We rent heavy robots to foundries and moulding shops. Customers now ask for units that can X-ray large mouldings on site: a six-axis robot arm holding a frame, with an X-ray source at one end and a flat detector at the other.

1. About 1,000 arms a year; the imaging frames follow in small lots.
2. Load at the wrist 210 kg, frame and imaging kit included. Tool face to ISO 9409-1-125-6-M10.
3. Reach at least 2.4 m from the base's turning axis to the wrist's centre, all the way round.
4. At least 100°/s on the three main axes and 150°/s on the wrist's; return to a taught point within 0.1 mm.
5. We supply the kit. Source: 304 mm long, 160 wide, 288 high, 16 kg, beam 221 mm over its base, four M8 threads below on 220 x 100 mm. Detector: 480 x 416 x 44 mm, 13 kg, four M6 threads behind on 224 x 110 mm.
6. Leave 1.6 m between source and detector and 180 mm free over the beam. With the kit on, the frame turns ±50° about the upright, tips ±25° end to end and leans 35° outward.
7. At most 1% of the direct 130 kV beam may pass beyond the detector's end.
8. At most 1.4 t complete, on a footprint within 1.2 m square. Our trucks' forks are 150 x 60 mm.
9. Units change often: one must come off the floor and another take its exact place without new anchors.
10. Users are rough. A main axis driven into its end at full torque must not break the structure, and the load must stay up when power fails.
11. Halls are dusty, with oil mist. Supply is 400 V three-phase; our control cabinet stands apart and plugs in.
12. A middle-priced product: cost counts, after uptime.

The designer's answer:

### What 210 kg far out does to the arm

I number the axes A1 (column) to A6 (tool face). A2 stands 350 mm out from A1; a link of 1,150 mm and a forearm of 1,200 mm follow, so the wrist's centre reaches about 2,700 mm. There the payload alone loads A2 with 210 × 9.81 × 2.35 = 4,840 N m, before the arm's own weight. A2 therefore needs help, and whatever lies in front of A3 must be light.

### Four choices that shape the layout

| Question | Taken | Rejected, at the brief's limits |
|---|---|---|
| Relief for A2 | Gas-loaded cylinder behind the shoulder | A counterweight 0.6 m behind A2 for the same 6,750 N m weighs 6,750 / (9.81 × 0.6) = 1,150 kg; with the arm that breaks 1.4 t |
| Wrist motors | At the forearm's back, driving through shafts | In the wrist, 3 × 11.4 kg at 1.2 m put 400 N m more on A3 |
| A1's end stop | A stop that slides 79 mm each way | A fixed one, 40 mm wide, meets a 58 mm dog at radius 292 mm and takes 19° out of the circle |
| Imaging frame | Two 12 mm plates cut into triangles, 176 mm apart | Solid plates of that outline weigh 49 kg the pair, against about 22 kg |

### Torque, axis by axis

A1 to A3 share one motor (26 N m, 72 peak), A4 to A6 a smaller one (7 N m, 20 peak). "Motor gives" is torque × ratio × 0.85.

| Axis | Ratio | Motor gives, N m | Reducer, N m | Axis rated, N m | Speed |
|---|---|---|---|---|---|
| A1 | 255 | 5,635 | 4,900 | 4,700 | 120°/s |
| A2 | 264.7 | 5,850 | 6,000 | 5,800 | 115°/s |
| A3 | 250.6 | 5,540 | 5,200 | 5,200 | 112°/s |
| A4 | 220 | 1,309 | 1,300 | 1,300 | 180°/s |
| A5 | 242 | 1,440 | 1,350 | 1,350 | 170°/s |
| A6 | 154 | 916 | 800 | 800 | 220°/s |

- **A1** carries no weight in torque. Bringing the payload to 120°/s in 1 s takes 210 × 2.7² × 2.09 = 3,200 N m; the peak of 10,000 leaves the rest for the arm's own inertia.
- **A2** still holds an estimated 5,230 N m with the balancer pulling.
- **A3** sees 210 × 9.81 × 1.415 = 2,915 N m from a payload at the tool face with the hand stretched, plus forearm and wrist.
- **The wrist** may carry the full 210 kg 0.63 m from A4, 0.65 m from A5 and 0.38 m from A6. The imaging frame, about 90 kg with its centre no lower than the beam, asks 90 × 9.81 × 0.75 × sin 40° = 430 N m of A5.

Each joint runs on its bought reducer's own main bearing; A5 has a second bearing in the left cheek. The makers must confirm the tilting moments.

Most of each ratio comes last, which shrinks the play in the gears before it. The A4 pair's 0.04 mm at radius 66 mm, divided by 60, is 0.01 mm at 1 m. A2's coarser 0.2 mm at radius 56 mm comes to 0.14 mm at 2.35 m, over need 4's 0.1 mm when its load changes sides: A2 needs teeth as fine as the wrist's, and so does A3, whose play can add 0.09 mm at the tool face.

### The balancer

A 60 mm bore with a 32 mm rod leaves 2,023 mm². At an estimated 171 bar at full stroke it pulls 34.6 kN on a lever of 195 mm: 6,750 N m with the link fully forward. Two 0.75 l accumulators hold the gas. A rupture disc opens at 250 bar, so barrel, gland and manifold are rated for that. A barrel 74 mm wide would then see 25 × (37² + 30²) / (37² − 30²) = 121 MPa, 41% of the 295 MPa that S355 is sure of in a bar of the flange's 116 mm; at 75 mm it sees 114, or 39%. The gland's six M10 screws share 73 kN, and the manifold's 9 mm oilways keep 3.5 mm of wall. Each set is proof-tested at 360 bar before accumulators, gauge and rupture disc go on, with the piston held 10 mm off the barrel's floor, where its seal clears the breather's hole.

### Running into the ends

A2's peak of 14,000 N m and the 5,230 of load meet a buffer at 232 mm: 83 kN, or 42 MPa over its 50 mm section. Each buffer sits on a horn tied to the link's hub by a web. A3's smaller buffer sees 12,000 / 0.208 = 58 kN from the drive alone, 57 MPa. Both kinds screw in, so they can be replaced after such a hit.

### Stopping the beam

Seen from the source, the cone that fills the detector's 480 mm width is 585 mm wide where the beam stop stands. The stop is 604 mm square: 2 mm of lead glued to 1.5 mm of steel, on a four-armed carrier.

### Materials and processes at 1,000 a year

| Pieces | Material | Process | What it asks of the shape |
|---|---|---|---|
| Base, column, link arm | Ductile iron | Sand-cast, milled | Draft, openings for cores, walls mostly of 10 to 14 mm |
| Forearm, wrist body, swivel, side cover | A356 | Sand-cast, milled | The same; iron would weigh 2.6 times as much in front of A3 |
| Wrist housing, bearing plate, cap, motor plate | 6061-T6 | Turned, drilled | Round outsides |
| Pinions, wheels | 16MnCr5 | Turned, hobbed, case-hardened, ground | Run-out beside the teeth |
| Shafts, pins, quill, couplings | 42CrMo4, C45, S355; hardened rod for the A6 shaft | Turned, seats ground or honed | Stepped diameters |
| Barrel, gland, manifold | S355 | Turned or milled | A weldable foot on the barrel |
| Imaging frame | 6061-T6 | Laser-cut, milled, drilled | Flat pieces, no moulds, so small lots work |
| Boxes, connector panel | DC01 and 5052 sheet | Laser-cut, boxes folded | Open channels |

Motors, reducers, bevel gears, bearings, seals, accumulators and hose clamps are bought. Every motor has a spring-applied brake.

### Cables and hoses

Motor and data cables plug into the base's back and rise through a 100 mm bore in A1; the leads for A3 to A6 run on inside the link. Leads for two motion sensors on the frame run through the column and up outside the link in a 75 mm hose; a spring retractor over the elbow pays out 340 mm for the wrist. Source and detector leads hang to the floor. With the frame on, the controller limits A4 to ±30°, A5 to −40° and +10°, and A6 to ±60°.

### Building and servicing it

Four floor plates are anchored once. The base, with the column already on it, drops onto two 20 mm pins and takes eight M24 bolts. Its holes are F7 over m6 pins, which leaves 0.033 mm of play at most; 0.1 mm would grow to ±0.3 mm at full reach. One hole is 1 mm longer toward the other: a base 40 K colder than the floor is 934 × 0.000011 × 40 = 0.4 mm shorter between them, and would jam in two round holes. Link and forearm follow, each bolted to its reducer. The wrist's core is built on a bench, and the swivel is hung on it once it sits on the forearm; shims set the bevel gears. The wrist's three motors then go in from behind with their shafts, which funnels in the couplings catch; they come out the same way, with the wrist's oil still sealed. The imaging frame is bolted up separately and screwed to the tool face.

### Check against the brief

| Need | Verdict |
|---|---|
| 1 Volume | Processes suit it; foundry capacity not settled |
| 2 Load 210 kg | To be tested: A2's load is an estimate. Tool face: met, six M10 on 125 mm, 80 mm bore |
| 3 Reach, full circle | Met for the bare arm: 2,696 mm with the link 5° short of level, ±185°. With the frame on, to be tested: its hose and leads come from the floor and wind round the base, so their slack must be laid out first |
| 4 Speed | To be tested under load; the slowest axes are rated 112°/s and 170°/s, within their motors' speeds |
| 4 Return within 0.1 mm | Missed at A2 until its teeth and A3's are finer; then to be tested |
| 5 Imaging kit | Met: mounts on its own threads, M8 on 220 × 100 mm and M6 on 224 × 110 mm |
| 6 Space | Met: 1,793 mm; 233 mm under the frame, about 205 under one slack lead |
| 6 Movement | Met one at a time: ±60°, ±30°, 40°; combined, the frame can come near the link, and the clearances must be worked out |
| 7 Beam | To be tested: under 0.5% estimated; eight screws pierce the lead. If the source's cone is wider than the stop, it needs a collimator, which isn't in the model yet |
| 8 Mass, footprint, forks | Met: 1,230 kg estimated, 1,015 mm square, pockets 168 × 77 mm |
| 9 Exchange | Anchors stay: met. Exact place: missed at full reach. The pins' play becomes up to 0.033 / 934 × 2,911 = ±0.103 mm at the tool face, over need 4's 0.1 mm, and the holes' place can differ a little from base to base; each exchange needs a measured correction, and taught points need a check |
| 10 End stops, power failure | To be tested, once horns, stop faces and A1's dog are worked out for such hits. A2's brake must hold 5,230 / 264.7 = 20 N m, or 45 without the balancer; its maker must confirm that |
| 11 Dust and oil mist | To be tested; gearing runs behind seals, but the motors' and plugs' sealing class must be fixed |
| 11 Supply | Met: 400 V, plugs at the base |
| 12 Cost | Not costed; quotes are needed |

Weak spots that stay open:

- A2's margin is thin. Its motor's shaft seal takes about 0.2 N m, which leaves 5,805 N m for the rated 5,800. If the load proves higher, the motor must grow.
- The large motors are rated 5.5 kW, so they hold 26 N m for long only up to 5,500 / 26 = 212 rad/s, or 46°/s at A2. The small ones, rated 2.5 kW, hold 7 N m up to 2,500 / 7 = 357 rad/s, or 85°/s at A5. Faster moves under full load must be short. At need 4's 100°/s, A2's load takes 5,230 × 1.745 / 0.85 = 10.7 kW; the maker's overload curve must allow that, or A2 needs a larger motor.
- The big hose wants a bend radius of 225 mm, three diameters. As laid it is about 155 mm in one place; whether it settles wider must be tried; if not, its loop must be longer.
- The wrist axes have no buffers, only the controller's limits, which must be safety-rated.
- The wrist's neck screws can be reached only with a short key.

design.py (build123d, millimetres) builds the pieces and their assembly, and ends with product, the parts list, where each made piece names the folder of its shop programs. Part 1 of 6:

FILE: design.py
"""X-ray inspection robot: a six-axis arm for 210 kg that carries a truss with an X-ray source and a flat detector.

The arm faces -y. Castings are built with their axes as they stand in the product, round pieces along z.
"""

import math
import re
from bisect import bisect
from functools import cache
from itertools import accumulate
from typing import NamedTuple

from build123d import *


# ---------------------------------------------------------------- axes
PLATE_T = 25  # floor plates
A2_OUT, A2_UP = 350, 675  # from A1, and from the base's underside
LINK = 1150  # A2 to A3
FOREARM, A4_DROP = 1200, 41  # A3 to the wrist centre
HAND = 215  # wrist centre to the flange's face
A6_TURN = 2.5
BASE_H, A1_H = 225, 120  # base, A1 reducer
COLUMN_UP = A2_UP - BASE_H - A1_H  # A2 over the column's foot
X, Y, Z = Vector(1, 0, 0), Vector(0, 1, 0), Vector(0, 0, 1)
A1 = Vector(0, 0, PLATE_T + BASE_H + A1_H)
A2 = Vector(0, -A2_OUT, PLATE_T + A2_UP)
A3 = A2 + Z * LINK
WRIST = A3 - Y * FOREARM - Z * A4_DROP
FLANGE = WRIST - Z * HAND

# ---------------------------------------------------------------- fits and standard parts
PLAY, WIDE_PLAY, TIGHT, FIRM = 0.04, 0.2, 0.02, 0.06  # on the diameter: a pilot, one over 200, a keyed hub that goes on warm, a press fit that holds alone
SEAT, HOUSED = 0.01, 0.02  # a bearing on its shaft or in a thin steel bore, and in aluminium or under a heavy load
SLIDING, FLOAT = 0.02, 1.5  # a floating bearing: its outer ring slides in a G7 seat, so far off the floor
LEAD = 0.5  # lead-in chamfers
PITCH = {3: 0.5, 4: 0.7, 5: 0.8, 6: 1, 8: 1.25, 10: 1.5, 12: 1.75, 16: 2, 20: 2.5, 24: 3}
CLEAR = {3: 3.4, 4: 4.5, 5: 5.5, 6: 6.6, 8: 9, 10: 11, 12: 13.5, 16: 17.5, 20: 22, 24: 26}
CAP = {3: (5.5, 2.5), 4: (7, 3), 5: (8.5, 4), 6: (10, 5), 8: (13, 6), 10: (16, 8), 12: (18, 10), 16: (24, 14)}  # ISO 4762: head, socket
HEXAGON = {10: (16, 6.4), 20: (30, 18), 24: (36, 15)}  # ISO 4017 heads, ISO 4032 nut: across flats, height
WASHER = {8: (8.4, 16, 1.6), 10: (10.5, 20, 2), 12: (13, 24, 2.5), 20: (21, 37, 3), 24: (25, 44, 4)}  # ISO 7089
KEYS = {5: (5, 3, 2.3), 6: (6, 3.5, 2.8), 8: (7, 4, 3.3)}  # DIN 6885 by width: height, depth in the shaft, in the hub
GEAR_KEY = 5  # in the wrist
TAPER_ROLLER_BEARING_BORE = 17  # bore
TAPER_ROLLER_BEARING_OD = 40  # outside diameter
TAPER_ROLLER_BEARING_T = 13.25  # width in all, back to back
TAPER_ROLLER_BEARING_B = 12  # width of the inner ring
TAPER_ROLLER_BEARING_CW = 11  # width of the outer ring
TAPER_ROLLER_BEARING_RI = 1  # inner ring: corner radius at the back, smallest
TAPER_ROLLER_BEARING_RO = 1.0  # outer ring: corner radius at the back, smallest
TAPER_ROLLER_BEARING_ROLLER = 5.4  # roller diameter, middle
TAPER_ROLLER_BEARING_N = 14  # rollers
TAPER_ROLLER_BEARING_ANGLE = 13.134  # outer raceway from the axis
TAPER_ROLLER_BEARING_LEAN = 11.054  # roller axis from the shaft's axis
TAPER_ROLLER_BEARING_APEX = -66.056  # height where the cones meet
TAPER_ROLLER_BEARING_S = 74.325  # from there to the roller's middle
BEARINGS = {
    "6001": (12, 28, 8), "6004": (20, 42, 12), "6006": (30, 55, 13), "6302": (15, 42, 13), "61815": (75, 95, 10), "30203": (TAPER_ROLLER_BEARING_BORE, TAPER_ROLLER_BEARING_OD, TAPER_ROLLER_BEARING_T),
    "BS2-2209": (45, 85, 28), "NKI 30/30": (30, 45, 30), "HK 1516": (15, 21, 16), "AXK 1528": (15, 28, 4)}
BACKLASH, FINE = 0.1, 0.02  # off each tooth; the wrist's teeth are ground after hardening and matched in sets
LAPPED = 0.05  # off each tooth of a bevel gear: a pair is shimmed to 0.1 of backlash
SQUEEZED = 0.76  # an O-ring's groove, of its cord


class Holes(NamedTuple):
    """Like holes in one face, whose z points out of the metal. kind: drill, ream or tap; seat: a counterbore's diameter and depth."""

    face: Plane
    spots: list
    d: float
    depth: float
    kind: str = "drill"
    through: bool = False
    seat: tuple = (0, 0)
    fine: float = 0

    @property
    def pitch(self):
        return self.fine or PITCH[self.d]

    @property
    def core(self):
        return round((self.d - self.pitch) * 10 + 0.01) / 10

    @property
    def drilled(self):
        return self.depth + 3 * self.pitch * (self.kind == "tap" and not self.through)


class Turned(NamedTuple):
    """A round piece along z from start: (diameter, z at which it ends) outside and inside; a bore of 0 is solid."""

    start: float
    outside: list
    inside: list = []
    nose: float = LEAD  # the chamfer at the start of its outside
    funnel: float = LEAD  # and that at the end of its bore
    square: tuple = ()  # z of the steps in its bore that back a seal, and have no chamfer

    @property
    def end(self):
        return self.outside[-1][1]

    @property
    def lines(self):
        """The (radius, z) lines of its outside and its bore."""
        return contour(self.outside, self.start, False, first=self.nose), contour(self.inside or [(0, self.end)], self.start, True, last=self.funnel, square=self.square)


class Gear(NamedTuple):
    module: float
    teeth: int
    width: float
    backlash: float = BACKLASH

    @property
    def r(self):
        return self.module * self.teeth / 2

    @property
    def tip(self):
        return self.module * (self.teeth + 2)


class Keyway(NamedTuple):
    """A keyway on the +x side of a shaft: the shaft's diameter, the key's width and length, and its middle along z."""

    d: float
    width: float
    length: float
    at: float


def polar(r, angle):
    return r * math.cos(math.radians(angle)), r * math.sin(math.radians(angle))


def circle(r, count, first=0):
    return [polar(r, first + k * 360 / count) for k in range(count)]


def corners(u, v, about=(0, 0)):
    return [(about[0] + a * u, about[1] + b * v) for a, b in ((1, 1), (-1, 1), (-1, -1), (1, -1))]


def facing(way, at=(0, 0, 0), along=None):
    """The plane at a point that looks along way. On those that look along x, u is y; on the others u is x."""
    way = Vector(way)
    return Plane(Vector(at), along or (Y if abs(way.X) > 0.9 else X), way)


def up(z):
    return facing(Z, (0, 0, z))


def down(z):
    return facing(-Z, (0, 0, z))


def tapped(face, spots, m, depth, through=False):
    return Holes(face, spots, m, depth, "tap", through)


def passing(face, spots, m, depth, sunk=0):
    """Clearance holes for screws, with their heads sunk so far."""
    return Holes(face, spots, CLEAR[m], depth, through=True, seat=(CAP[m][0] + 1 + (m > 8), sunk) if sunk else (0, 0))


def port(face, spots, m, depth, through=False):
    """Fine threads for plugs, gauges and valves."""
    return Holes(face, spots, m, depth, "tap", through, fine=1.5 if m > 10 else 1)


# Each axis is zeroed by a cartridge on one link, whose feeler is pushed into a V-notch on the other
FEELER, GAUGE_THREAD, GAUGE_OFF, NOTCH_DEPTH = (4, 45), 8, 46, 2  # diameter and reach; from the cartridge's seat to the notched face


def gauge_holes(at, wall, sunk=0):
    """The thread for a cartridge whose seat is the plane at, sunk so far, and the feeler's way through a wall of this thickness."""
    through = wall < 2 * GAUGE_THREAD
    thread = port(at.offset(sunk), [(0, 0)], 10, sunk + (wall if through else GAUGE_THREAD + 2), through)._replace(seat=(20 * bool(sunk), sunk))
    return [thread] if through else [thread, Holes(at, [(0, 0)], FEELER[0] + 1, wall, through=True)]


# ---------------------------------------------------------------- motors and gearing
class Motor(NamedTuple):
    side: float
    length: float
    cap: tuple  # the resolver's cover: across flats, length
    flange: float
    pilot: float
    circle: float
    m: int
    shaft: tuple  # hollow: outside, how far it stands out
    socket: Keyway
    set_screw: tuple  # opposite the key: thread, length
    stator: tuple  # outside, bore, from the flange's face to the back of its winding
    rated: float  # N m
    peak: float

    @property
    def spots(self):
        return circle(self.circle / 2, 4, 45)


SOCKET_DEPTH, SET_SCREW_Z = 36, 12
MAIN_MOTOR = Motor(180, 186, (126, 42), 16, 130, 200, 12, (44, 20), Keyway(24, 8, 25, 17), (6, 10), (162, 110, 133), 26, 72)
WRIST_MOTOR = Motor(120, 214, (80, 26), 12, 80, 130, 8, (34, 26), Keyway(20, 6, 25, 17), (5, 6), (101, 60.5, 145.5), 7, 20)
MAIN_SHAFT_SEAL = (MAIN_MOTOR.shaft[0], 62, 8)  # in the pilot of the A1 and A2 motors, whose shafts run in oil; the A3 motor is dry, and its seat stays empty
MOTOR_PILOT_L = 4
A1_PINION, A1_WHEEL = Gear(2.5, 32, 26), Gear(2.5, 96, 24)
INPUT_PINION, A2_CRANK, A3_CRANK = Gear(1.5, 17, 20), Gear(1.5, 75, 18), Gear(1.5, 71, 18)
WRIST_PINION = {"A4": Gear(2, 18, 16, FINE), "A5": Gear(2, 18, 16, FINE), "A6": Gear(2, 28, 16, FINE)}
WRIST_WHEEL = {"A4": Gear(2, 66, 14, FINE), "A5": Gear(2, 66, 14, FINE), "A6": Gear(2, 56, 14, FINE)}
A5_BEVEL_PINION, A5_BEVEL_WHEEL = Gear(2.5, 22, 11, LAPPED), Gear(2.5, 33, 11, LAPPED)
MITRE, SIDE_GEAR = Gear(2, 21, 9, LAPPED), Gear(2, 29, 14, FINE)
REDUCTION = {"A1": 85, "A2": 60, "A3": 60, "A4": 60, "A5": 44, "A6": 77}  # most of A6's comes last, so its long train carries only 12 N m, 31 at peak

# ---------------------------------------------------------------- floor plates and base; z from the base's underside
BASE_HALF, FOOT_T, FOOT_RELIEF = 415, 28, 12
FOOT_OUTLINE = [(404, 190), (BASE_HALF, 230), (BASE_HALF, 312), (312, BASE_HALF), (230, BASE_HALF), (178, 376)]  # one corner
FOOT_PAD = 400  # along the diagonal, where a foot's machined pad begins
BOLT_OUT, BOLT_APART, LOCATOR = 467, 59, 20  # along the diagonal, across it; the locating pins
DIAGONALS = (45, 135, 225, 315)
PLATE_SPAN, PLATE_HALF, PLATE_CORNER = (405, 610), 170, 62
PLATE_ANCHORS = passing(up(PLATE_T), [(540, 118), (540, -118)], 20, PLATE_T)
PLATE_BOLTS = tapped(up(PLATE_T), [(BOLT_OUT, BOLT_APART), (BOLT_OUT, -BOLT_APART)], 24, PLATE_T, True)
PLATE_HOLES = [PLATE_BOLTS, Holes(up(PLATE_T), [(BOLT_OUT, 0)], LOCATOR, PLATE_T, "ream", True), tapped(up(PLATE_T), [(528, 0), (567, 0)], 12, PLATE_T, True)]
BASE_WALL, DECK, SEAT_R = 13, 192, 200
BASE_ROWS = [(FOOT_T - 2, 401, 356, 228), (95, 395, 308, 172), (150, 390, 268, 134), (182, 385, 244, 116), (198, 372, 228, 104), (207, 320, 216, 96), (214, 230, 205, 80)]  # z, half width, half depth in the middle and at the sides
FORK_X, FORK_Z, FORK_WALL = (204, 372), (95, 172), 10  # fork pockets
RECESS = dict(floor=95, mouth=(114, -310), back=(56, -204))  # in the base's front
TOWER = dict(half=132, front=326, back=384, top=310, shoulder=212, lean=1.5)  # of the A1 stop
CHANNEL = dict(half=116, front=336, back=360, floor=232, lip=250)
A1_PILOT, A1_CARRIER_SPOTS = 160, circle(150, 12, 15)
PANEL, PANEL_WINDOW, PANEL_T = (216, 150), (176, 110), 3
PANEL_FACE = facing((0, math.cos(math.radians(TOWER["lean"])), math.sin(math.radians(TOWER["lean"]))), (0, TOWER["back"] - 115 * math.tan(math.radians(TOWER["lean"])), 115 + FOOT_T - 2))
PANEL_SCREWS = tapped(PANEL_FACE, corners(98, 65), 6, 12)
INLETS, INLET_M = {"motor": (0, -22), "data": (50, 30)}, 25
MOTOR_INLET, MOTOR_INLET_WAY, MOTOR_INLET_SPOTS = (140, 43, 4), (112, 35), corners(65, 16, INLETS["motor"])  # a bulkhead housing of size 24B, its cut-out and holes
EARTH_DEPTH, LUG_T = 13, 1.5
BASE_EARTH = tapped(PANEL_FACE, [(-40, 90)], 8, 18, True)  # like the other earth screws
BASE_BOLTS = Holes(up(FOOT_T), [polar(math.hypot(BOLT_OUT, BOLT_APART), a + s * math.degrees(math.atan2(BOLT_APART, BOLT_OUT))) for a in DIAGONALS for s in (1, -1)], CLEAR[24], FOOT_T, through=True, seat=(48, 1.5))
SLOT_ANGLE, PIN_SLOT = 225, 1  # the hole over the second pin is so much longer toward the first, for a base that is colder than its floor
BASE_PINS = Holes(down(0), [polar(BOLT_OUT, -a) for a in DIAGONALS if a != SLOT_ANGLE], LOCATOR + 0.03, FOOT_T, "ream", True)  # F7 over m6 pins
BASE_CARRIER = passing(down(DECK), A1_CARRIER_SPOTS, 16, BASE_H - DECK, 2)
TOWER_SCREWS = tapped(up(TOWER["top"]), [(x, 368) for x in (-100, 0, 100)], 6, 14)
TOWER_DOWELS = Holes(up(TOWER["top"]), [(x, TOWER_SCREWS.spots[0][1]) for x in (-80, 80)], 6, 10, "ream")  # the cover carries A1's zero gauge, and goes back in the same place
STOP_COVER = (2 * TOWER["half"] - 20, 252, 377, 6)  # width, front, back, thickness
GAUGE_BLOCK, GAUGE_HIGH = (25, 40, 12), {"A1": 12, "A4": 39}  # thickness, width, top over the cartridge; the cartridge over the block's foot
GAUGE_BLOCK_SPOTS = [(0, -13), (0, 13)]
A1_BLOCK_DOWELS = Holes(down(0), [(s * 8, v) for s, (_, v) in zip((-1, 1), GAUGE_BLOCK_SPOTS)], 4, 7, "ream")  # they locate the block on the cover
STOP_W, STOP_NOSE, STOP_BUFFER = 40, 284, 17
STOP_TRAVEL = CHANNEL["half"] - STOP_BUFFER - STOP_W / 2

# ---------------------------------------------------------------- A1 reducer; z from its carrier's face
RING_R, RING_Z, TEETH, NOTCH = 242, 38, 18, (36, 28, 37)  # a notch's width, depth, height
RING_SPOTS = circle(229, TEETH, 0)
A1_BLOCK_Y = RING_R + GAUGE_OFF - GAUGE_BLOCK[0] / 2
COVER_TAPS = tapped(up(STOP_COVER[3]), [(v, A1_BLOCK_Y) for _, v in GAUGE_BLOCK_SPOTS], 6, STOP_COVER[3], True)
COVER_DOWELS = [  # for the tower's, and the block's
    Holes(up(STOP_COVER[3]), spots, h.d, STOP_COVER[3], "ream", True) for h, spots in ((TOWER_DOWELS, TOWER_DOWELS.spots), (A1_BLOCK_DOWELS, [(v, A1_BLOCK_Y + u) for u, v in A1_BLOCK_DOWELS.spots]))]
A1_MARK = facing(Y, (0, RING_R, TOWER["top"] + STOP_COVER[3] + GAUGE_HIGH["A1"] - BASE_H), Z)
A1_DRAIN = port(facing(Y, (0, 203, 27)), [(0, 0)], 10, 28, True)._replace(seat=(15, 1))  # at the foot of its oil
DOG_SPOTS, DOG_T, DOG_R, DOG_NOSE = RING_SPOTS[12:16], 20, (207, 245), (40, 305)
BULB = (58, 25, 292)  # the dog's buffer: width, radius, from A1
FOOT_PILOT, SLEEVE = 426, (150, 124)
CABLE_TUBE = Turned(-6, [(112 + FIRM + HOUSED, 20), (110, 215)], [(100, 215)])
A1_WHEEL_Z = A1_H + 6
A1_SPIGOT, A1_WEB, A1_WHEEL_SPOTS = (124, 116, 10), 17, circle(69, 8)  # on the reducer's input: outside, bore, height; the wheel slides onto it and is screwed down by its web
A1_WHEEL_BLANK = Turned(0, [(A1_WHEEL.tip, A1_WHEEL.width)], [(A1_SPIGOT[0], A1_WEB), (166, A1_WHEEL.width)])
A1_WHEEL_HOLES, A1_INPUT_TAPS = passing(up(A1_WEB), A1_WHEEL_SPOTS, 6, A1_WEB), tapped(up(A1_WHEEL_Z), A1_WHEEL_SPOTS, 6, 12)

# ---------------------------------------------------------------- column; z from its foot
COLUMN_WALL, COLUMN_FLOOR, GEAR_ROOM = 14, 72, (205, 38)  # the A1 motor's pad; the gear room's radius and height
TUBE_WAY, TUBE_SEAL = 118, (110, 130, 12)
COLUMN_ROWS = [  # y, bottom, top, left, right, fullness
    (-558, 104, 542, -70, 236, 5), (-260, 22, 522, -95, 238, 5), (-140, 8, 468, -118, 238, 4.5), (-20, 8, 414, -128, 236, 4.5),
    (130, 10, 376, -130, 216, 5), (255, 32, 360, -130, 168, 6), (350, 128, 356, -130, 112, 5), (425, 196, 354, -126, 72, 4), (508, 214, 354, -124, 52, 4)]
COLUMN_ENDS = dict(start=208, end=68)
FOOT_PROFILE = [(0, 0), (RING_R, 0), (RING_R, 52), (232, 88), (196, 116), (110, 134), (0, 134)]
SHOULDER = Vector(0, -A2_OUT, COLUMN_UP)
SLANT = facing((1, -0.2, 0.2), SHOULDER + X * 134, (0.2, 1, 0))  # the cowl's rim
COWL = [(172, -A2_OUT, COLUMN_UP), (122, -218, 292)]  # its opening: radius, y, z
SCOOP_R, A2_FACE, A2_SEAT, A2_BOSS = 282, -4, 24, 160
TOP_OPENING = (-98, 122, -74, 262)  # x, x, y, y
A1_MOTOR_Y, PINION_WAY = A1_PINION.r + A1_WHEEL.r, A1_PINION.tip + 7
PIVOT, LUG_R, LUG_FACE = Vector(0, 440, COLUMN_UP - 45), 66, -252  # the balancer's rear pivot
HOSE_BOSS = dict(face=-168, z=168, big=(78, 22), small=(50, -58))  # bore and y of the two hoses' ways
BOX_PAD = dict(y=385, x=-15, size=(150, 120), top=362)  # under the converter box
BUFFER_R, BUFFER_X, BUFFER = 232, -43, (50, 32)  # A2 buffers: from the axis, place, size
A2_RANGE, A3_RANGE, OVERRUN = (-50, 85), (-210, 65), 1.5
FRONT_BUFFER, REAR_BUFFER = -9, 142  # angles of their faces, from the front over the top
A2_STOPS = (FRONT_BUFFER - A2_RANGE[1] - OVERRUN, REAR_BUFFER - A2_RANGE[0] + OVERRUN - 360)  # and of the faces that they meet
STOP_PAD = (30, 70)  # the front buffer lands on it: radius, length
A2_CARRIER_SPOTS = circle(138, 12, 15)
COLUMN_RING = tapped(down(0), RING_SPOTS, 12, 31)
COLUMN_CARRIER = passing(facing(X, SHOULDER + X * A2_SEAT), A2_CARRIER_SPOTS, 16, A2_SEAT - A2_FACE)
COLUMN_A2_MOTOR = tapped(facing(X, SHOULDER + X * A2_SEAT), MAIN_MOTOR.spots, 12, 17)
COLUMN_A1_MOTOR = tapped(facing(Z, (0, A1_MOTOR_Y, COLUMN_FLOOR)), MAIN_MOTOR.spots, 12, 17)
COLUMN_PIVOT = Holes(facing(-X, PIVOT + X * LUG_FACE), [(0, 0)], 50, 80, "ream")
COLUMN_BOX = tapped(facing(Z, (BOX_PAD["x"], BOX_PAD["y"], BOX_PAD["top"])), corners(30, 25), 6, 12)
COLUMN_PLUGS = port(up(COLUMN_FLOOR), [(104, 100), (104, 140)], 18, COLUMN_FLOOR - GEAR_ROOM[1], True)
COLUMN_EARTH = tapped(up(COLUMN_FLOOR), [(104, 180)], 8, EARTH_DEPTH)
COLUMN_TOP = tapped(up(COLUMN_ROWS[0][2] - 1), [(38, -A2_OUT)], 10, 16)._replace(seat=(20, 5))  # a thread for fittings
A2_GAUGE_R = 166
COLUMN_A2_PLUG = port(facing(X, SHOULDER + X * A2_SEAT), [(0, 108), (0, -108)], 18, A2_SEAT - A2_FACE, True)


# ---------------------------------------------------------------- A2 and A3 reducers; z from the carrier's face into the link
class Cycloid(NamedTuple):
    carrier: float
    flange: tuple  # diameter, from, to
    body: tuple  # diameter, to
    case_spots: list
    case_m: int
    carrier_spots: list
    carrier_m: int
    seal: float  # the O-ring in its carrier's face
    crank: Gear
    mark: Plane  # its zero notch

    @property
    def gears(self):
        return self.body[1] + 3


A3_CARRIER_SPOTS = circle(105, 24, 7.5)
A3_GAUGE_ANGLE, A3_GAUGE_Z = 11.5, 32  # in the middle of the buffers' lug
A2_REDUCER = Cycloid(310, (392, 19, 49), (336, 119), circle(182, 24, 7.5), 12, A2_CARRIER_SPOTS, 16, 240, A2_CRANK, facing(-Z, (A2_GAUGE_R, 0, 19)))
A3_REDUCER = Cycloid(250, (326, 18, 44), (276, 94), circle(151, 18, 0), 10, A3_CARRIER_SPOTS, 12, 134, A3_CRANK, facing(polar(-1, A3_GAUGE_ANGLE), (*polar(-163, A3_GAUGE_ANGLE), A3_GAUGE_Z), Z))
A3_FACE = -128
COLUMN_GAUGE = gauge_holes(facing(X, SHOULDER + Vector(A2_FACE - A2_REDUCER.flange[1] + GAUGE_OFF, A2_GAUGE_R)), 24, 5)

# ---------------------------------------------------------------- link arm; z from A2
LINK_WALL, HEAD_R, HUB_R = 11, 166, 199
LINK_ROWS = [  # z, outer face, crease, inner face, half depth
    (-45, -332, -254, -126, 190), (30, -352, -260, -126, 196), (150, -388, -275, -150, 188), (280, -406, -288, -175, 166), (410, -414, -294, -186, 149),
    (540, -414, -298, -188, 135), (670, -411, -299, -188, 128), (800, -401, -299, -187, 126), (930, -384, -296, -185, 133), (1060, -352, -285, -182, 157), (LINK, -325, -272, -180, HEAD_R)]
HEAD_LEAN = 0.3  # of the outer face over A3
ARCH = [(215, -50), (136, 12), (65, 62), (-21, 92), (-107, 73), (-165, 29), (-208, -24)]  # y, z of the outer wall's lower edge
HUB_FACE, HEAD_FACE = A2_FACE - A2_REDUCER.flange[2], A3_FACE - A3_REDUCER.flange[2]
HUB_PROFILE = [(0, HUB_FACE), (HUB_R, HUB_FACE), (HUB_R, -132), (160, -186), (70, -250), (0, -256)]  # radius, x
SEAT_DEPTH = 18  # of the reducers' pilots
HUB_ROOM = [(0, HUB_FACE + 10), (164, HUB_FACE + 10), (164, HUB_FACE - SEAT_DEPTH + 2), (171, HUB_FACE - SEAT_DEPTH + 2), (171, -132), (140, -184), (62, -236), (0, -240)]
HEAD_PROFILE = [(0, HEAD_FACE), (165, HEAD_FACE), (165, -205), (150, -232), (134, -263), (0, -263)]
HEAD_ROOM = [(0, HEAD_FACE + 10), (134, HEAD_FACE + 10), (134, HEAD_FACE - SEAT_DEPTH + 2), (140.5, HEAD_FACE - SEAT_DEPTH + 2), (140.5, -224), (124, -251), (0, -251)]
HEAD_OPENING = 120
RIB_R, RIB_X = 216, (-78, -41)  # the ring that carries the buffers
HORN_WEB = dict(length=98, crest=40, runout=60)  # ties a buffer's horn to the hub, and is rounded over its crest; it ends in the ring, so many degrees from the buffer's face
EYE_AT, LOBE_R, LOBE_X, BALANCER_X = Vector(0, 205, 22), 58, (-372, -150), -300
EYE_R, EYE_W = 40, 44
CLEVIS = dict(width=54, floor=32, span=(-80, 36))  # milled in the cored slot, from the pin's axis
A3_BUFFER_R, A3_BUFFER_X, A3_BUFFER, A3_BUFFER_FACES = 208, -151, (36, 24), (-15, 38)
CLAMP_PADS, PAD_X, HOSE_X, HOSE_D = (190, 850), -404, -456, 75
LINK_HUB = tapped(facing(X, X * HUB_FACE), A2_REDUCER.case_spots, 12, 28)
LINK_HEAD = tapped(facing(X, (HEAD_FACE, 0, LINK)), A3_REDUCER.case_spots, 10, 22)
LINK_PIN = Holes(facing(-X, EYE_AT + X * LOBE_X[0]), [(0, 0)], 30, 140, "ream", True)
LINK_PIN_SCREW = tapped(facing(Y, EYE_AT + Vector(LOBE_X[0] + 23, LOBE_R)), [(0, 0)], 10, LOBE_R - LINK_PIN.d / 2, True)
LINK_PADS = tapped(facing(-X, X * PAD_X), [(y, -z) for z in CLAMP_PADS for y in (-52, 52)], 8, 16)
LINK_EARTH = tapped(facing(-X, (HEAD_PROFILE[-1][1] - 10, 70, LINK)), [(0, 0)], 8, EARTH_DEPTH)
LINK_PLUG = port(facing(-X, (HEAD_PROFILE[-1][1], 0, LINK)), [(0, -70), (0, 70)], 18, HEAD_ROOM[-1][1] - HEAD_PROFILE[-1][1], True)._replace(seat=(25, 2))

# ---------------------------------------------------------------- forearm; from A3
FOREARM_WALL, NOSE, TAIL, NOSE_WALL, END_WALL, WRIST_R = 10, -757, 168, 37, 28, 120
FOREARM_ROWS = [  # y, bottom, top, left, right, fullness
    (NOSE + 10, -160, 78, -118, 118, 2), (-620, -160, 79, -118, 118, 2), (-480, -160, 83, -116, 116, 2.1), (-350, -168, 97, -113, 114, 2.4), (-220, -180, 122, -112, 114, 2.9),
    (-100, -190, 150, -113, 114, 3.5), (0, -198, 160, -116, 114, 4), (100, -204, 154, -124, 124, 4.4), (TAIL, -207, 148, -132, 134, 4.8)]
SHAFT_R, SHAFT_WAY = WRIST_PINION["A4"].r + WRIST_WHEEL["A4"].r, 52  # the three shafts from the axis, and the room that the core leaves for each
SHAFT_ANGLES = {"A4": 222, "A5": 318, "A6": 90}  # seen from the front
SHAFT_SPOTS = [polar(SHAFT_R, a) for a in SHAFT_ANGLES.values()]
A3_SEAT, A3_WALL, SIDE_FACE, SIDE_BORE, SIDE_R = -92, -102, 118, 244, 148
A3_BEARING_SEAT = (BEARINGS["6006"][1] + SLIDING, BEARINGS["6006"][2] + FLOAT)  # the motor alone locates the A3 pinion; its bearing floats, on the dry side of the seal
TOP_PADS, PAD_TOP, PAD_HALF = (-208, 142), 165, (78, 21)
WRIST_BOLT_SPOTS, WRIST_DOWELS, NOSE_DOWEL, NOSE_PILOT = circle(109, 8, 22.5), [(104, 0), (-104, 0)], (88, 0), 100
NOSE_FACE, TAIL_FACE = facing(-Y, (0, NOSE, -A4_DROP)), facing(Y, (0, TAIL, -A4_DROP))
FOREARM_CARRIER = passing(facing(X, X * (A3_WALL + 2)), A3_CARRIER_SPOTS, 12, A3_WALL + 2 - A3_FACE)._replace(seat=(WASHER[12][1] + 1, 2))
FOREARM_SIDE = tapped(facing(X, X * SIDE_FACE), circle(135, 8, 22.5), 8, 18)
FOREARM_NOSE = [tapped(NOSE_FACE, WRIST_BOLT_SPOTS, 10, 28), Holes(NOSE_FACE, [NOSE_DOWEL], 8, 12, "ream"), Holes(NOSE_FACE, SHAFT_SPOTS, 40, NOSE_WALL, through=True)]
FOREARM_MOTORS = tapped(TAIL_FACE, [(x + u, -z + v) for x, z in SHAFT_SPOTS for u, v in WRIST_MOTOR.spots], 8, 18)
FOREARM_BOX = tapped(up(PAD_TOP), [(x, y + 8) for y in TOP_PADS for x in (-50, 62)], 8, 16)
FOREARM_HOSE = tapped(facing(-Y, (0, TOP_PADS[0] - PAD_HALF[1], 0)), [(x, 146) for x in (-55, -15)], 8, 18)
FOREARM_EARTH = tapped(TAIL_FACE, [(92, -110)], 8, EARTH_DEPTH)
FOREARM_GAUGE = gauge_holes(facing((0, *polar(1, 180 - A3_GAUGE_ANGLE)), (A3_FACE - A3_GAUGE_Z, *polar(A3_REDUCER.flange[0] / 2 + GAUGE_OFF, 180 - A3_GAUGE_ANGLE))), 35)
GAUGE_FLAT = (20, 24, 21)  # milled into the lug for the cartridge: cutter, length, depth
BRACKET_T, BRACKET_FLAT, BRACKET_BEND = 10, 80, (55, 15)  # the hose bracket lies on the front pad for so far, then bends forward: angle, radius
ARM_CLAMP = (185, 105)  # the twin clamp on its leg, from the bend, and z; both hoses loop forward and come back into it
MOTOR_PLATE = Turned(-8, [(SIDE_BORE - WIDE_PLAY, 0), (2 * SIDE_R - 4, 18)], [(MAIN_MOTOR.pilot, 18)])
MOTOR_PLATE_HOLES = [passing(up(18), FOREARM_SIDE.spots, 8, 18, 8), tapped(up(18), MAIN_MOTOR.spots, 12, 26, True)]


def input_pinion(reach, stem, gear=INPUT_PINION):
    """A pinion from the floor of its motor's socket to its tip, reach beyond the motor's face; stem: its steps between."""
    end = reach + SOCKET_DEPTH - MAIN_MOTOR.shaft[1] - 1
    neck = gear.tip - 5 * gear.module
    return Turned(0, [(MAIN_MOTOR.socket.d - PLAY, SOCKET_DEPTH - 1), *((d, end - back) for d, back in stem), *([(neck, end - gear.width)] if stem[-1][0] > neck else []), (gear.tip, end)])


A1_PINION_BLANK = input_pinion(COLUMN_FLOOR - (A1_WHEEL_Z - A1_H) + 1, [(34, A1_PINION.width)], A1_PINION)
A2_PINION_BLANK = input_pinion(A2_SEAT - A2_FACE + A2_REDUCER.gears + 19, [(30, 36)])
A3_PINION_BLANK = input_pinion(SIDE_FACE + 18 - A3_FACE + A3_REDUCER.gears + 19, [(34, A3_SEAT - A3_FACE + A3_REDUCER.gears + 19), (30 + SEAT, 118), (29, 36)])

# ---------------------------------------------------------------- wrist; from its centre, y back along the forearm
PLATE_Y, HOUSING_Y, NECK_Y = (378, FOREARM + NOSE), 288, 240
WHEEL_Y = {"A4": 318, "A5": 338, "A6": 357}  # each wheel's front face


class Compact(NamedTuple):
    """A wrist reducer along z from the face that its case is screwed to."""

    flange: tuple  # diameter, thickness
    body: tuple  # diameter, to
    spigot: tuple  # diameter, length
    recess: tuple  # for the gear on its input: diameter, floor
    output: tuple  # diameter, face
    pilot: float  # the bore in its output
    shaft: tuple  # the input: diameter, bore, from, the back of its gear
    case_spots: list
    case_m: int
    out_spots: list
    out_m: int
    seal: float  # the O-ring in its case's face
    shim: float = 0  # between the gear on its input and the shoulder
    end_m: int = 0  # the thread in its input's end, where a screw draws the gear on; without one the gear goes on warm


HEAD_X, CHEEK_L, CHEEK_R, CHEEK_RING = (-52, 37), (-106, -62), (49, 111), (104, 89)
A6_FACE, LOW_SHAFT, MITRE_SPAN = 160, 112, (15, 30)
A5_GEAR_SPAN, A5_PINION_SPAN, CAP_SPIGOT = (26, 48), (35, 67), 5
WHEEL_SHIM, MITRE_SHIM = (20, 28, 1), (14, 20, 1)  # DIN 988, packs of 0.5 to 1.5 chosen at assembly: they set the mounting distances of the A5 bevel wheel and the last mitre gear
BEVEL_KEY, END_WASHER = (6, 18), (6.6, 28, 5)  # the A5 bevel wheel slides onto its key, and a screw through the washer draws it to its shim
A4_REDUCER = Compact((196, 26), (164, 30), (160, 24), (70, -20), (156, HOUSING_Y - NECK_Y), 72, (50, 38, HOUSING_Y - WHEEL_Y["A4"] - 14, HOUSING_Y - WHEEL_Y["A4"]), circle(89, 12, 15), 8, circle(69, 16, 11.25), 8, 160)
A5_REDUCER = Compact((176, 8), (140, 62), (100, 5), (89, 13), (120, CHEEK_R[1] - CAP_SPIGOT - HEAD_X[1]), 60, (20, 0, A5_GEAR_SPAN[0] - HEAD_X[1], A5_GEAR_SPAN[1] - HEAD_X[1]), [polar(79, a) for a in range(36, 325, 24)], 8, circle(49, 12, 15), 10, 110, WHEEL_SHIM[2], 6)
A6_REDUCER = Compact((180, 32), (140, 34), (120, 8), (40, -6), (128, 37), 63, (14, 0, LOW_SHAFT + MITRE_SPAN[0] - A6_FACE, LOW_SHAFT + MITRE_SPAN[1] - A6_FACE), circle(81, 16, 11.25), 6, circle(50, 12, 15), 8, 130, MITRE_SHIM[2])
PLATE_L, HOUSING_L = PLATE_Y[1] - PLATE_Y[0], PLATE_Y[0] - HOUSING_Y
TAIL_FLOOR = PLATE_L - BEARINGS["6001"][2] - FLOAT  # the A6 shaft's tail bearing floats; only the thrust bearings locate the shaft
BEARING_PLATE = Turned(-5, [(NOSE_PILOT - PLAY, 0), (2 * WRIST_R, PLATE_L)], [(0, TAIL_FLOOR - 1), (22, TAIL_FLOOR), (BEARINGS["6001"][1] + SLIDING, PLATE_L)])  # z forward
MIRRORED_SHAFTS = [(u, -v) for u, v in SHAFT_SPOTS]
BEARING_PLATE_BORES = Holes(down(0), MIRRORED_SHAFTS, 42 - HOUSED, PLATE_L - 2, "ream")
BEARING_PLATE_HOLES = [Holes(down(0), MIRRORED_SHAFTS, 36, PLATE_L, through=True), passing(down(0), WRIST_BOLT_SPOTS, 10, PLATE_L), Holes(down(0), [NOSE_DOWEL], 8, 13, "ream"), Holes(up(PLATE_L), WRIST_DOWELS, 8, 12, "ream")]
WRIST_HOUSING = Turned(0, [(2 * WRIST_R, HOUSING_L)], [(WRIST_WHEEL["A4"].tip + 6, HOUSING_L - 25), (A4_REDUCER.spigot[0], HOUSING_L)])  # z forward
HOUSING_LOBES = [
    Holes(down(0), MIRRORED_SHAFTS[:2], WRIST_PINION["A4"].tip + 4, PLATE_Y[0] - WHEEL_Y["A4"] + 2), Holes(down(0), MIRRORED_SHAFTS[2:], WRIST_PINION["A6"].tip + 3, PLATE_Y[0] - WHEEL_Y["A6"] + 3)]
HOUSING_HOLES = [passing(up(HOUSING_L), WRIST_BOLT_SPOTS, 10, HOUSING_L, 20), tapped(up(HOUSING_L), A4_REDUCER.case_spots, 8, 16), Holes(down(0), WRIST_DOWELS, 8, 13, "ream")]
HOUSING_PLUG = port(facing(-Y, (0, -WRIST_R, 32)), [(0, 0)], 18, WRIST_R - WRIST_WHEEL["A4"].tip / 2, True)._replace(seat=(25, 2))
A4_BLOCK_X, A4_MARK = A4_REDUCER.output[0] / 2 + GAUGE_OFF - GAUGE_BLOCK[0] / 2, facing(X, (A4_REDUCER.output[0] / 2, 0, GAUGE_HIGH["A4"]), Z)
HOUSING_BLOCK = tapped(up(HOUSING_L), [(A4_BLOCK_X, v) for _, v in GAUGE_BLOCK_SPOTS], 6, 16)
COUPLING_Y = (PLATE_Y[1] + 4, PLATE_Y[1] + 71)
PINION_TAIL = COUPLING_Y[0] + 31
COUPLING = Turned(0, [(36, COUPLING_Y[1] - COUPLING_Y[0])], [(18, PINION_TAIL - COUPLING_Y[0]), (20, COUPLING_Y[1] - COUPLING_Y[0])], funnel=6)  # it catches its shaft from 9 off the axis
PINION_BEARINGS = (PLATE_Y[0] + 2, PLATE_Y[1] - 24)
WRIST_PINIONS = {a: Turned(y - 1, [(WRIST_PINION[a].tip, y + 15), (26, PINION_BEARINGS[0]), (20 + SEAT, COUPLING_Y[0]), (18 + TIGHT, PINION_TAIL)]) for a, y in WHEEL_Y.items()}  # z is the wrist's y
PINION_KEY = Keyway(18, 6, 25, PINION_TAIL - 15)
PINION_GROOVE, PLATE_GROOVE = (19, PINION_BEARINGS[1] + 12, 1.3), (44.5, PINION_BEARINGS[1] + 12, 1.85)  # for circlips DIN 471 and DIN 472
PINION_SPACER = Turned(PINION_BEARINGS[0] + 12, [(25, PINION_BEARINGS[1])], [(20.1, PINION_BEARINGS[1])])  # between the inner rings
WRIST_MOTOR_Y = FOREARM + TAIL
SHAFT_END = WRIST_MOTOR_Y - WRIST_MOTOR.shaft[1] + SOCKET_DEPTH - 1
SHAFT_START, SHAFT_TUBE = PINION_TAIL + 2, (45, 1.5)  # it whirls at 9600 rpm and runs at 6900 at most; straightened and balanced after welding
STUB = Turned(0, [(WRIST_MOTOR.socket.d - PLAY, SOCKET_DEPTH - 1), (SHAFT_TUBE[0], SOCKET_DEPTH + 5), (SHAFT_TUBE[0] - 2 * SHAFT_TUBE[1] - 0.1, SOCKET_DEPTH + 20)], nose=3)
SHAFT_SPAN = (SHAFT_START + STUB.outside[1][1], SHAFT_END - STUB.outside[1][1])
WHEEL_BORES = {"A4": A4_REDUCER.shaft[0], "A5": 28, "A6": 14}
WHEEL_BLANKS = {a: Turned(0, [(gear.tip, gear.width)], [(WHEEL_BORES[a], gear.width)]) for a, gear in WRIST_WHEEL.items()}
QUILL_SEATS = (A5_PINION_SPAN[1] + 3, NECK_Y + 4)  # the A5 tube's shims and bearings lie between the quill's lip and the A4 reducer's output
QUILL_SHIM = (45, 55, 1)  # DIN 988, packs of 0.5 to 1.5 chosen at assembly: the front one sets the A5 bevel pinion's mounting distance, the rear one takes all play out of the bearings
QUILL_BEARINGS = (QUILL_SEATS[0] + QUILL_SHIM[2], QUILL_SEATS[1] - QUILL_SHIM[2] - BEARINGS["6006"][2])
QUILL_BALLS = (11, 7)  # in each 6006: number, diameter; they carry the bevel gears' thrust to the shims
QUILL = Turned(QUILL_SEATS[0] - 2, [(61, NECK_Y - 60), (62 - PLAY, NECK_Y - 4), (A4_REDUCER.pilot - PLAY, QUILL_SEATS[1])], [(50, QUILL_SEATS[0]), (55, QUILL_SEATS[1])])
BUSH, BUSH_Y = (15, 17, 15), 88  # the A6 shaft runs in it and in a needle bearing in the A5 tube's nose
A5_TUBE = Turned(A5_PINION_SPAN[0], [(28 + TIGHT, A5_PINION_SPAN[1]), (30 + SEAT, QUILL_BEARINGS[0] + 13), (34, QUILL_BEARINGS[1]), (30 + SEAT, NECK_Y + 6), (29.8, WHEEL_Y["A5"]), (28 + TIGHT, WHEEL_Y["A5"] + 14)],
                 [(21 - HOUSED, A5_PINION_SPAN[0] + 16), (BUSH[1] + 0.2, BUSH_Y), (BUSH[1], BUSH_Y + BUSH[2]), (16, WHEEL_Y["A5"] + 14)])
TUBE_KEYS = [Keyway(28, 5, 12, A5_PINION_SPAN[1] - 7), Keyway(28, 5, 12, WHEEL_Y["A5"] + 7)]
A6_SHAFT = Turned(MITRE_SPAN[0], [(14 + TIGHT, MITRE_SPAN[1]), (15, WHEEL_Y["A6"]), (14 + TIGHT, PLATE_Y[0]), (12 + SEAT, PLATE_Y[0] + 7.5)])
A6_SHAFT_KEYS = [Keyway(14, 5, 12, MITRE_SPAN[1] - 7), Keyway(14, 5, 12, WHEEL_Y["A6"] + 7)]
SHAFT_SHIM, CROSS_SHIM = (15, 21, 1), (28, 40, 0.5)  # DIN 988, chosen at assembly: the front one sets a mitre gear's mesh, the rear one takes up the end play
CROSS_SEATS, CHEEK_BEARING, SIDE_GEAR_X = (35, 90), 80, 98  # to the left of the centre; a cross shaft's shims and bearings lie between a shoulder and a circlip
CROSS_GROOVE, CHEEK_GROOVE = (42.5, CROSS_SEATS[1], 1.85), (98.5, CHEEK_BEARING + 10, 3.15)  # for circlips DIN 472
CROSS_CUPS, CROSS_WAY, CHEEK_SEAL = (CROSS_SEATS[0] + CROSS_SHIM[2], CROSS_SEATS[1] - CROSS_SHIM[2]), 34, (75, 90, 8)
CROSS_SHAFT = Turned(MITRE_SPAN[0], [(14 + TIGHT, MITRE_SPAN[1]), (17 + SEAT, CROSS_CUPS[0] + BEARINGS["30203"][2]), (22, CROSS_CUPS[1] - BEARINGS["30203"][2]), (17 + SEAT, SIDE_GEAR_X), (14 + TIGHT, SIDE_GEAR_X + 13.5)])
CROSS_KEYS = [Keyway(14, 5, 12, MITRE_SPAN[1] - 7), Keyway(14, 5, 12, SIDE_GEAR_X + 7)]
SIDE_GEAR_BLANK = Turned(0, [(SIDE_GEAR.tip, SIDE_GEAR.width)], [(14, SIDE_GEAR.width)])
IDLER_BLANK = Turned(0, [(SIDE_GEAR.tip, SIDE_GEAR.width)], [(37, 1), (42 - SEAT, SIDE_GEAR.width)])
IDLER_PIN = Turned(-25, [(12 + FIRM / 2, -2), (20, 1), (15, SIDE_GEAR.width - 0.5)])
GEAR_WASHER, GEAR_SCREW_ROOM = (5.5, 18, 2), (22, -120)  # under the screw that draws a side gear to its shoulder; its recess in the cover: diameter, floor
CROSS_TAP, IDLER_TAP = (tapped(up(piece.end), [(0, 0)], 5, 12) for piece in (CROSS_SHAFT, IDLER_PIN))
IDLER = (math.sqrt((2 * SIDE_GEAR.r) ** 2 - (LOW_SHAFT / 2) ** 2), -LOW_SHAFT / 2)  # y, z
SIDE_GEAR_SPOTS = [(0, 0), IDLER, (0, -LOW_SHAFT)]
TRUNNION = Turned(CROSS_SEATS[0] - 2, [(48 - PLAY, -HEAD_X[0]), (75 + SEAT, SIDE_GEAR_X - 2)], [(CROSS_WAY, CROSS_SEATS[0]), (40, SIDE_GEAR_X - 2)])
A5_GAUGE_ANGLE, A5_GAUGE_LEAN, A5_GAUGE_X = 134, 22, -64  # the feeler leans in past the cheek's seal
A5_MARK = facing(polar(1, -A5_GAUGE_ANGLE), (*polar(75 / 2, -A5_GAUGE_ANGLE), -A5_GAUGE_X), Z)  # on the trunnion
TRUNNION_HOLES = passing(up(TRUNNION.end), circle(29.5, 8, 22.5), 5, TRUNNION.end + HEAD_X[0], 8)
BODY_PROFILE = [(0, HEAD_X[0]), (53, HEAD_X[0]), (62, -44), (76, 0), (82, 17), (88, 18), (88, HEAD_X[1]), (0, HEAD_X[1])]  # radius, x
BODY_ROOM, NECK_BORE, NECK_FLANGE, NECK_RELIEF = (47, -36), 62, (85, 13), 58.5
NECK_ROWS = [(30, -44, 42, -46, 46, 3), (100, -45, 43, -46, 46, 3), (150, -48, 47, -50, 50, 2.7), (195, -55, 55, -56, 56, 2.2), (NECK_Y - 10, -60, 60, -60, 60, 2)]  # y, left, right, bottom, top, fullness
BODY_CASE = tapped(facing(X, X * HEAD_X[1]), A5_REDUCER.case_spots, 8, 14)
BODY_TRUNNION = tapped(facing(-X, X * HEAD_X[0]), TRUNNION_HOLES.spots, 5, 12)
BODY_NOTCHES = Holes(facing(-X, X * 12), [polar(88, a) for a in range(48, 313, 24)], 10, 18)
BODY_SCALLOPS = Holes(facing(-X, X * HEAD_X[0]), [polar(70, 180 + s * 22.5) for s in (1, -1)], 18, 22)
BODY_NECK = passing(facing(-Y, Y * (NECK_Y - NECK_FLANGE[1])), A4_REDUCER.out_spots, 8, NECK_FLANGE[1])

BODY_PLUG = port(facing((0, *polar(1, 150)), (-8, *polar(80, 150)), X), [(0, 0)], 18, 36, True)._replace(seat=(25, 10))
CHEEK_OUTLINE = (92, 60, 98)  # the left cheek and its cover: radius at A5, radius below, distance
YOKE_ROWS = [(-80, -34, 34, -244, -52, 2), (-66, -54, 54, -238, -64, 2), (-48, -70, 70, -232, -77, 2), (-12, -80, 80, -228, -80, 2), (14, -80, 80, -220, -92, 2), (44, -72, 72, -216, -95, 2), (72, -44, 44, -214, -96, 2)]  # x, front, back, bottom, top
GEAR_POCKET, POCKET_X, COVER_X = SIDE_GEAR.tip / 2 + 2, -96, -114.5
COVER_ROWS = [(CHEEK_L[0], 100), (-117, 98), (-122, 93), (-130, 72), (-136, 40), (-138, 12)]  # x, per cent of the outline's size
COVER_SPOTS = [(s * y, z) for y, z in ((38, 66), (74, 0), (53, -78), (37, -131)) for s in (1, -1)]
COVER_HOLES = Holes(facing(-X, X * -132), [(y, -z) for y, z in COVER_SPOTS], CLEAR[6], 26, through=True, seat=(12, 16))
SWIVEL_COVER = tapped(facing(-X, X * CHEEK_L[0]), COVER_HOLES.spots, 6, 13)
SWIVEL_IDLER = Holes(facing(-X, X * POCKET_X), [(IDLER[0], -IDLER[1])], 12, 24, "ream")
SWIVEL_CAP = tapped(facing(X, X * CHEEK_R[1]), circle(96.5, 18, 0), 6, 13)
SWIVEL_DOWELS = Holes(SWIVEL_CAP.face, circle(96.5, 6, 10), 6, 10, "ream")  # for spring pins, which back up the rim's friction against A5's torque
SPRING_PIN = dict(length=20, wall=1.2, nose=1.3, slot=0.72)  # ISO 8752, as fitted
A5_GAUGE_WAY = Vector(0, *polar(1, A5_GAUGE_ANGLE)) * math.cos(math.radians(A5_GAUGE_LEAN)) - X * math.sin(math.radians(A5_GAUGE_LEAN))
A5_GAUGE = gauge_holes(facing(A5_GAUGE_WAY, Vector(A5_GAUGE_X, *polar(75 / 2, A5_GAUGE_ANGLE)) + A5_GAUGE_WAY * GAUGE_OFF, X.cross(A5_GAUGE_WAY)), GAUGE_OFF - 1, 18)
A6_GAUGE_R, A6_GAUGE_ANGLE, A6_GAUGE_Z = 75, 112.5, GAUGE_OFF - A6_FACE - A6_REDUCER.output[1]
A6_GAUGE = gauge_holes(facing(Z, (*polar(A6_GAUGE_R, A6_GAUGE_ANGLE), A6_GAUGE_Z)), A6_FACE + A6_GAUGE_Z, 48)
OIL_WAY = Holes(facing(-X, X * POCKET_X), [(-26, 121)], 7, 76)  # from the side gears to the A6 reducer
SWIVEL_PLUGS = [port(facing(Y * s, at), [(0, 0)], 10, sunk + 10)._replace(seat=(20, sunk)) for s, at, sunk in ((-1, (-86, -58, -OIL_WAY.spots[0][1]), 10), (1, (0, 90, -130), 26))]  # drain and fill
SWIVEL_OIL = [Holes(h.face.offset(-h.seat[1]), [(0, 0)], 7, depth) for h, depth in zip(SWIVEL_PLUGS, (22, 40))]
SWIVEL_CASE = tapped(down(-A6_FACE), A6_REDUCER.case_spots, 6, 14)
CAP_PILOTS = ((A5_REDUCER.pilot - PLAY) / 2, CHEEK_RING[1] - WIDE_PLAY / 4)  # radii: in the reducer's output, and in the swivel
CAP_PROFILE = [
    (0, -CAP_SPIGOT - 3), (CAP_PILOTS[0] - LEAD, -CAP_SPIGOT - 3), (CAP_PILOTS[0], LEAD - CAP_SPIGOT - 3), (CAP_PILOTS[0], -CAP_SPIGOT), (CAP_PILOTS[1] - LEAD, -CAP_SPIGOT), (CAP_PILOTS[1], LEAD - CAP_SPIGOT), (CAP_PILOTS[1], 0),
    (CHEEK_RING[0], 0), (CHEEK_RING[0], 5), (101, 5), (101, 12), (CHEEK_RING[0], 12), (CHEEK_RING[0], 30), (98, 38), (70, 46), (30, 51), (0, 51)]
CAP_HOLES = [Holes(up(44), SWIVEL_CAP.spots, CLEAR[6], 44, through=True, seat=(11, 39)), Holes(up(51), A5_REDUCER.out_spots, CLEAR[10], 51 + CAP_SPIGOT, through=True, seat=(18, 26))]
CAP_RECESSES, CAP_DOWELS = Holes(up(44), SWIVEL_CAP.spots[3::6], 24, 18), SWIVEL_DOWELS._replace(face=down(0), spots=[(u, -v) for u, v in SWIVEL_DOWELS.spots], depth=11)
FLANGE_T = HAND - A6_FACE - A6_REDUCER.output[1]
TOOL_BORE = 80
TOOL_FLANGE = Turned(-3, [(A6_REDUCER.pilot - PLAY, 0), (160, FLANGE_T)], [(0, FLANGE_T - 8), (TOOL_BORE, FLANGE_T)])  # ISO 9409-1-125-6-M10
A6_MARK = facing(-Z, polar(A6_GAUGE_R, -A6_GAUGE_ANGLE), polar(1, -A6_GAUGE_ANGLE))  # on its back
TOOL_SPOTS, TOOL_DOWEL = circle(62.5, 6, 30), [(62.5, 0)]
DOWEL_POSITION = 0.03  # of that dowel's holes and of the pilots, in flange and adapter
FLANGE_HOLES = [passing(up(FLANGE_T), A6_REDUCER.out_spots, 8, FLANGE_T, 9), tapped(up(FLANGE_T), TOOL_SPOTS, 10, FLANGE_T, True), Holes(up(FLANGE_T), TOOL_DOWEL, 10, 11, "ream")]

# ---------------------------------------------------------------- balancer; z from its rear pivot toward the link
REACH = (A2 + EYE_AT) - (A1 + PIVOT)
FOOT_EYE = dict(r=68, w=56, flat=62)
FOOT_EYE_BLANK = Turned(-FOOT_EYE["w"] / 2, [(2 * FOOT_EYE["r"], FOOT_EYE["w"] / 2)], [(68, -16), (76, -14), (85 - HOUSED, FOOT_EYE["w"] / 2)])  # the pin's circlip, which needs 59.1 when spread, and its pliers pass the outer lip
MANIFOLD = dict(at=326, size=(116, 264, 42), ports=102, oil=46)  # lies round the barrel, behind its flange
MANIFOLD_L = MANIFOLD["size"][2]
BARREL_D, BARREL_FLANGE, BARREL_END = 75, MANIFOLD["at"] + MANIFOLD_L, 392  # the piston is still clear of the gland when the A2 buffer is flat
BARREL = Turned(FOOT_EYE["flat"], [(BARREL_D, BARREL_FLANGE), (116, BARREL_END)], [(0, FOOT_EYE["flat"] + 10), (60, BARREL_END - 2.3), (69, BARREL_END)])
BARREL_SPOTS = circle(48, 6, 0)
BARREL_HOLES = [
    passing(up(BARREL_END), BARREL_SPOTS, 10, BARREL_END - BARREL_FLANGE), tapped(facing(-Y, (0, -BARREL_D / 2, FOOT_EYE["flat"] + 14)), [(0, 0)], 5, 7, True),  # the second takes the breather of the room behind the piston
    *(Holes(facing((0, s, -1), (0, s * (MANIFOLD["oil"] + 3), BARREL_FLANGE - 3)), [(0, 0)], 7.5, 32, through=True) for s in (1, -1))]  # the oil: 50 l/min at full speed
ROD_SEAL, ROD_BUSH = (32, 42, 7), (32, 36, 20)  # the seal goes in from the oil's side; the bush, and the wiper of the seal's sizes, from outside
LAND_Z, LAND_GAP = (3.5, 8.5), 0.1  # the gland's land between seal and bush backs the seal's whole heel; its gap to the rod, of the 0.2 that the seal allows at 250 bar
GLAND = Turned(-4, [(60 - PLAY, 0), (116, 16), (64, 36)], [(ROD_SEAL[1], LAND_Z[0]), (ROD_SEAL[0] - PLAY + 2 * LAND_GAP, LAND_Z[1]), (ROD_BUSH[1], LAND_Z[1] + ROD_BUSH[2]), (ROD_SEAL[1], 36)], square=LAND_Z[:1])
GLAND_HOLES = passing(up(16), BARREL_SPOTS, 10, 16)
PISTON_Z, ROD_END = FOOT_EYE["flat"] + 18, round(REACH.length) - 45
ROD = Turned(PISTON_Z, [(59.6, PISTON_Z + 32), (32 - PLAY, ROD_END - 30), (20, ROD_END - 24), (24, ROD_END)])
PISTON_SEAL, GUIDE_BAND = (50, 60, 7), (57, 60 - PLAY, 9.5)
PISTON_GROOVES = [(PISTON_SEAL[0], PISTON_Z + 5, 8), (GUIDE_BAND[0], PISTON_Z + 18, 9.7)]  # diameter, from, width
ROD_EYE_NECK = REACH.length - (ROD_END - 30)
GALLERY_Z, PORT_SEAL = 19, (11, 1.5)
MANIFOLD_BORE, MANIFOLD_TAPS = Holes(up(MANIFOLD_L), [(0, 0)], BARREL_D + 0.5, MANIFOLD_L, through=True), tapped(up(MANIFOLD_L), BARREL_SPOTS, 10, 18)
MANIFOLD_OIL = Holes(up(MANIFOLD_L), [(0, s * MANIFOLD["oil"]) for s in (1, -1)], 8, MANIFOLD_L - GALLERY_Z, seat=(14, 1.15))
MANIFOLD_PORTS = port(down(0), [(0, s * MANIFOLD["ports"]) for s in (1, -1)], 18, 15)
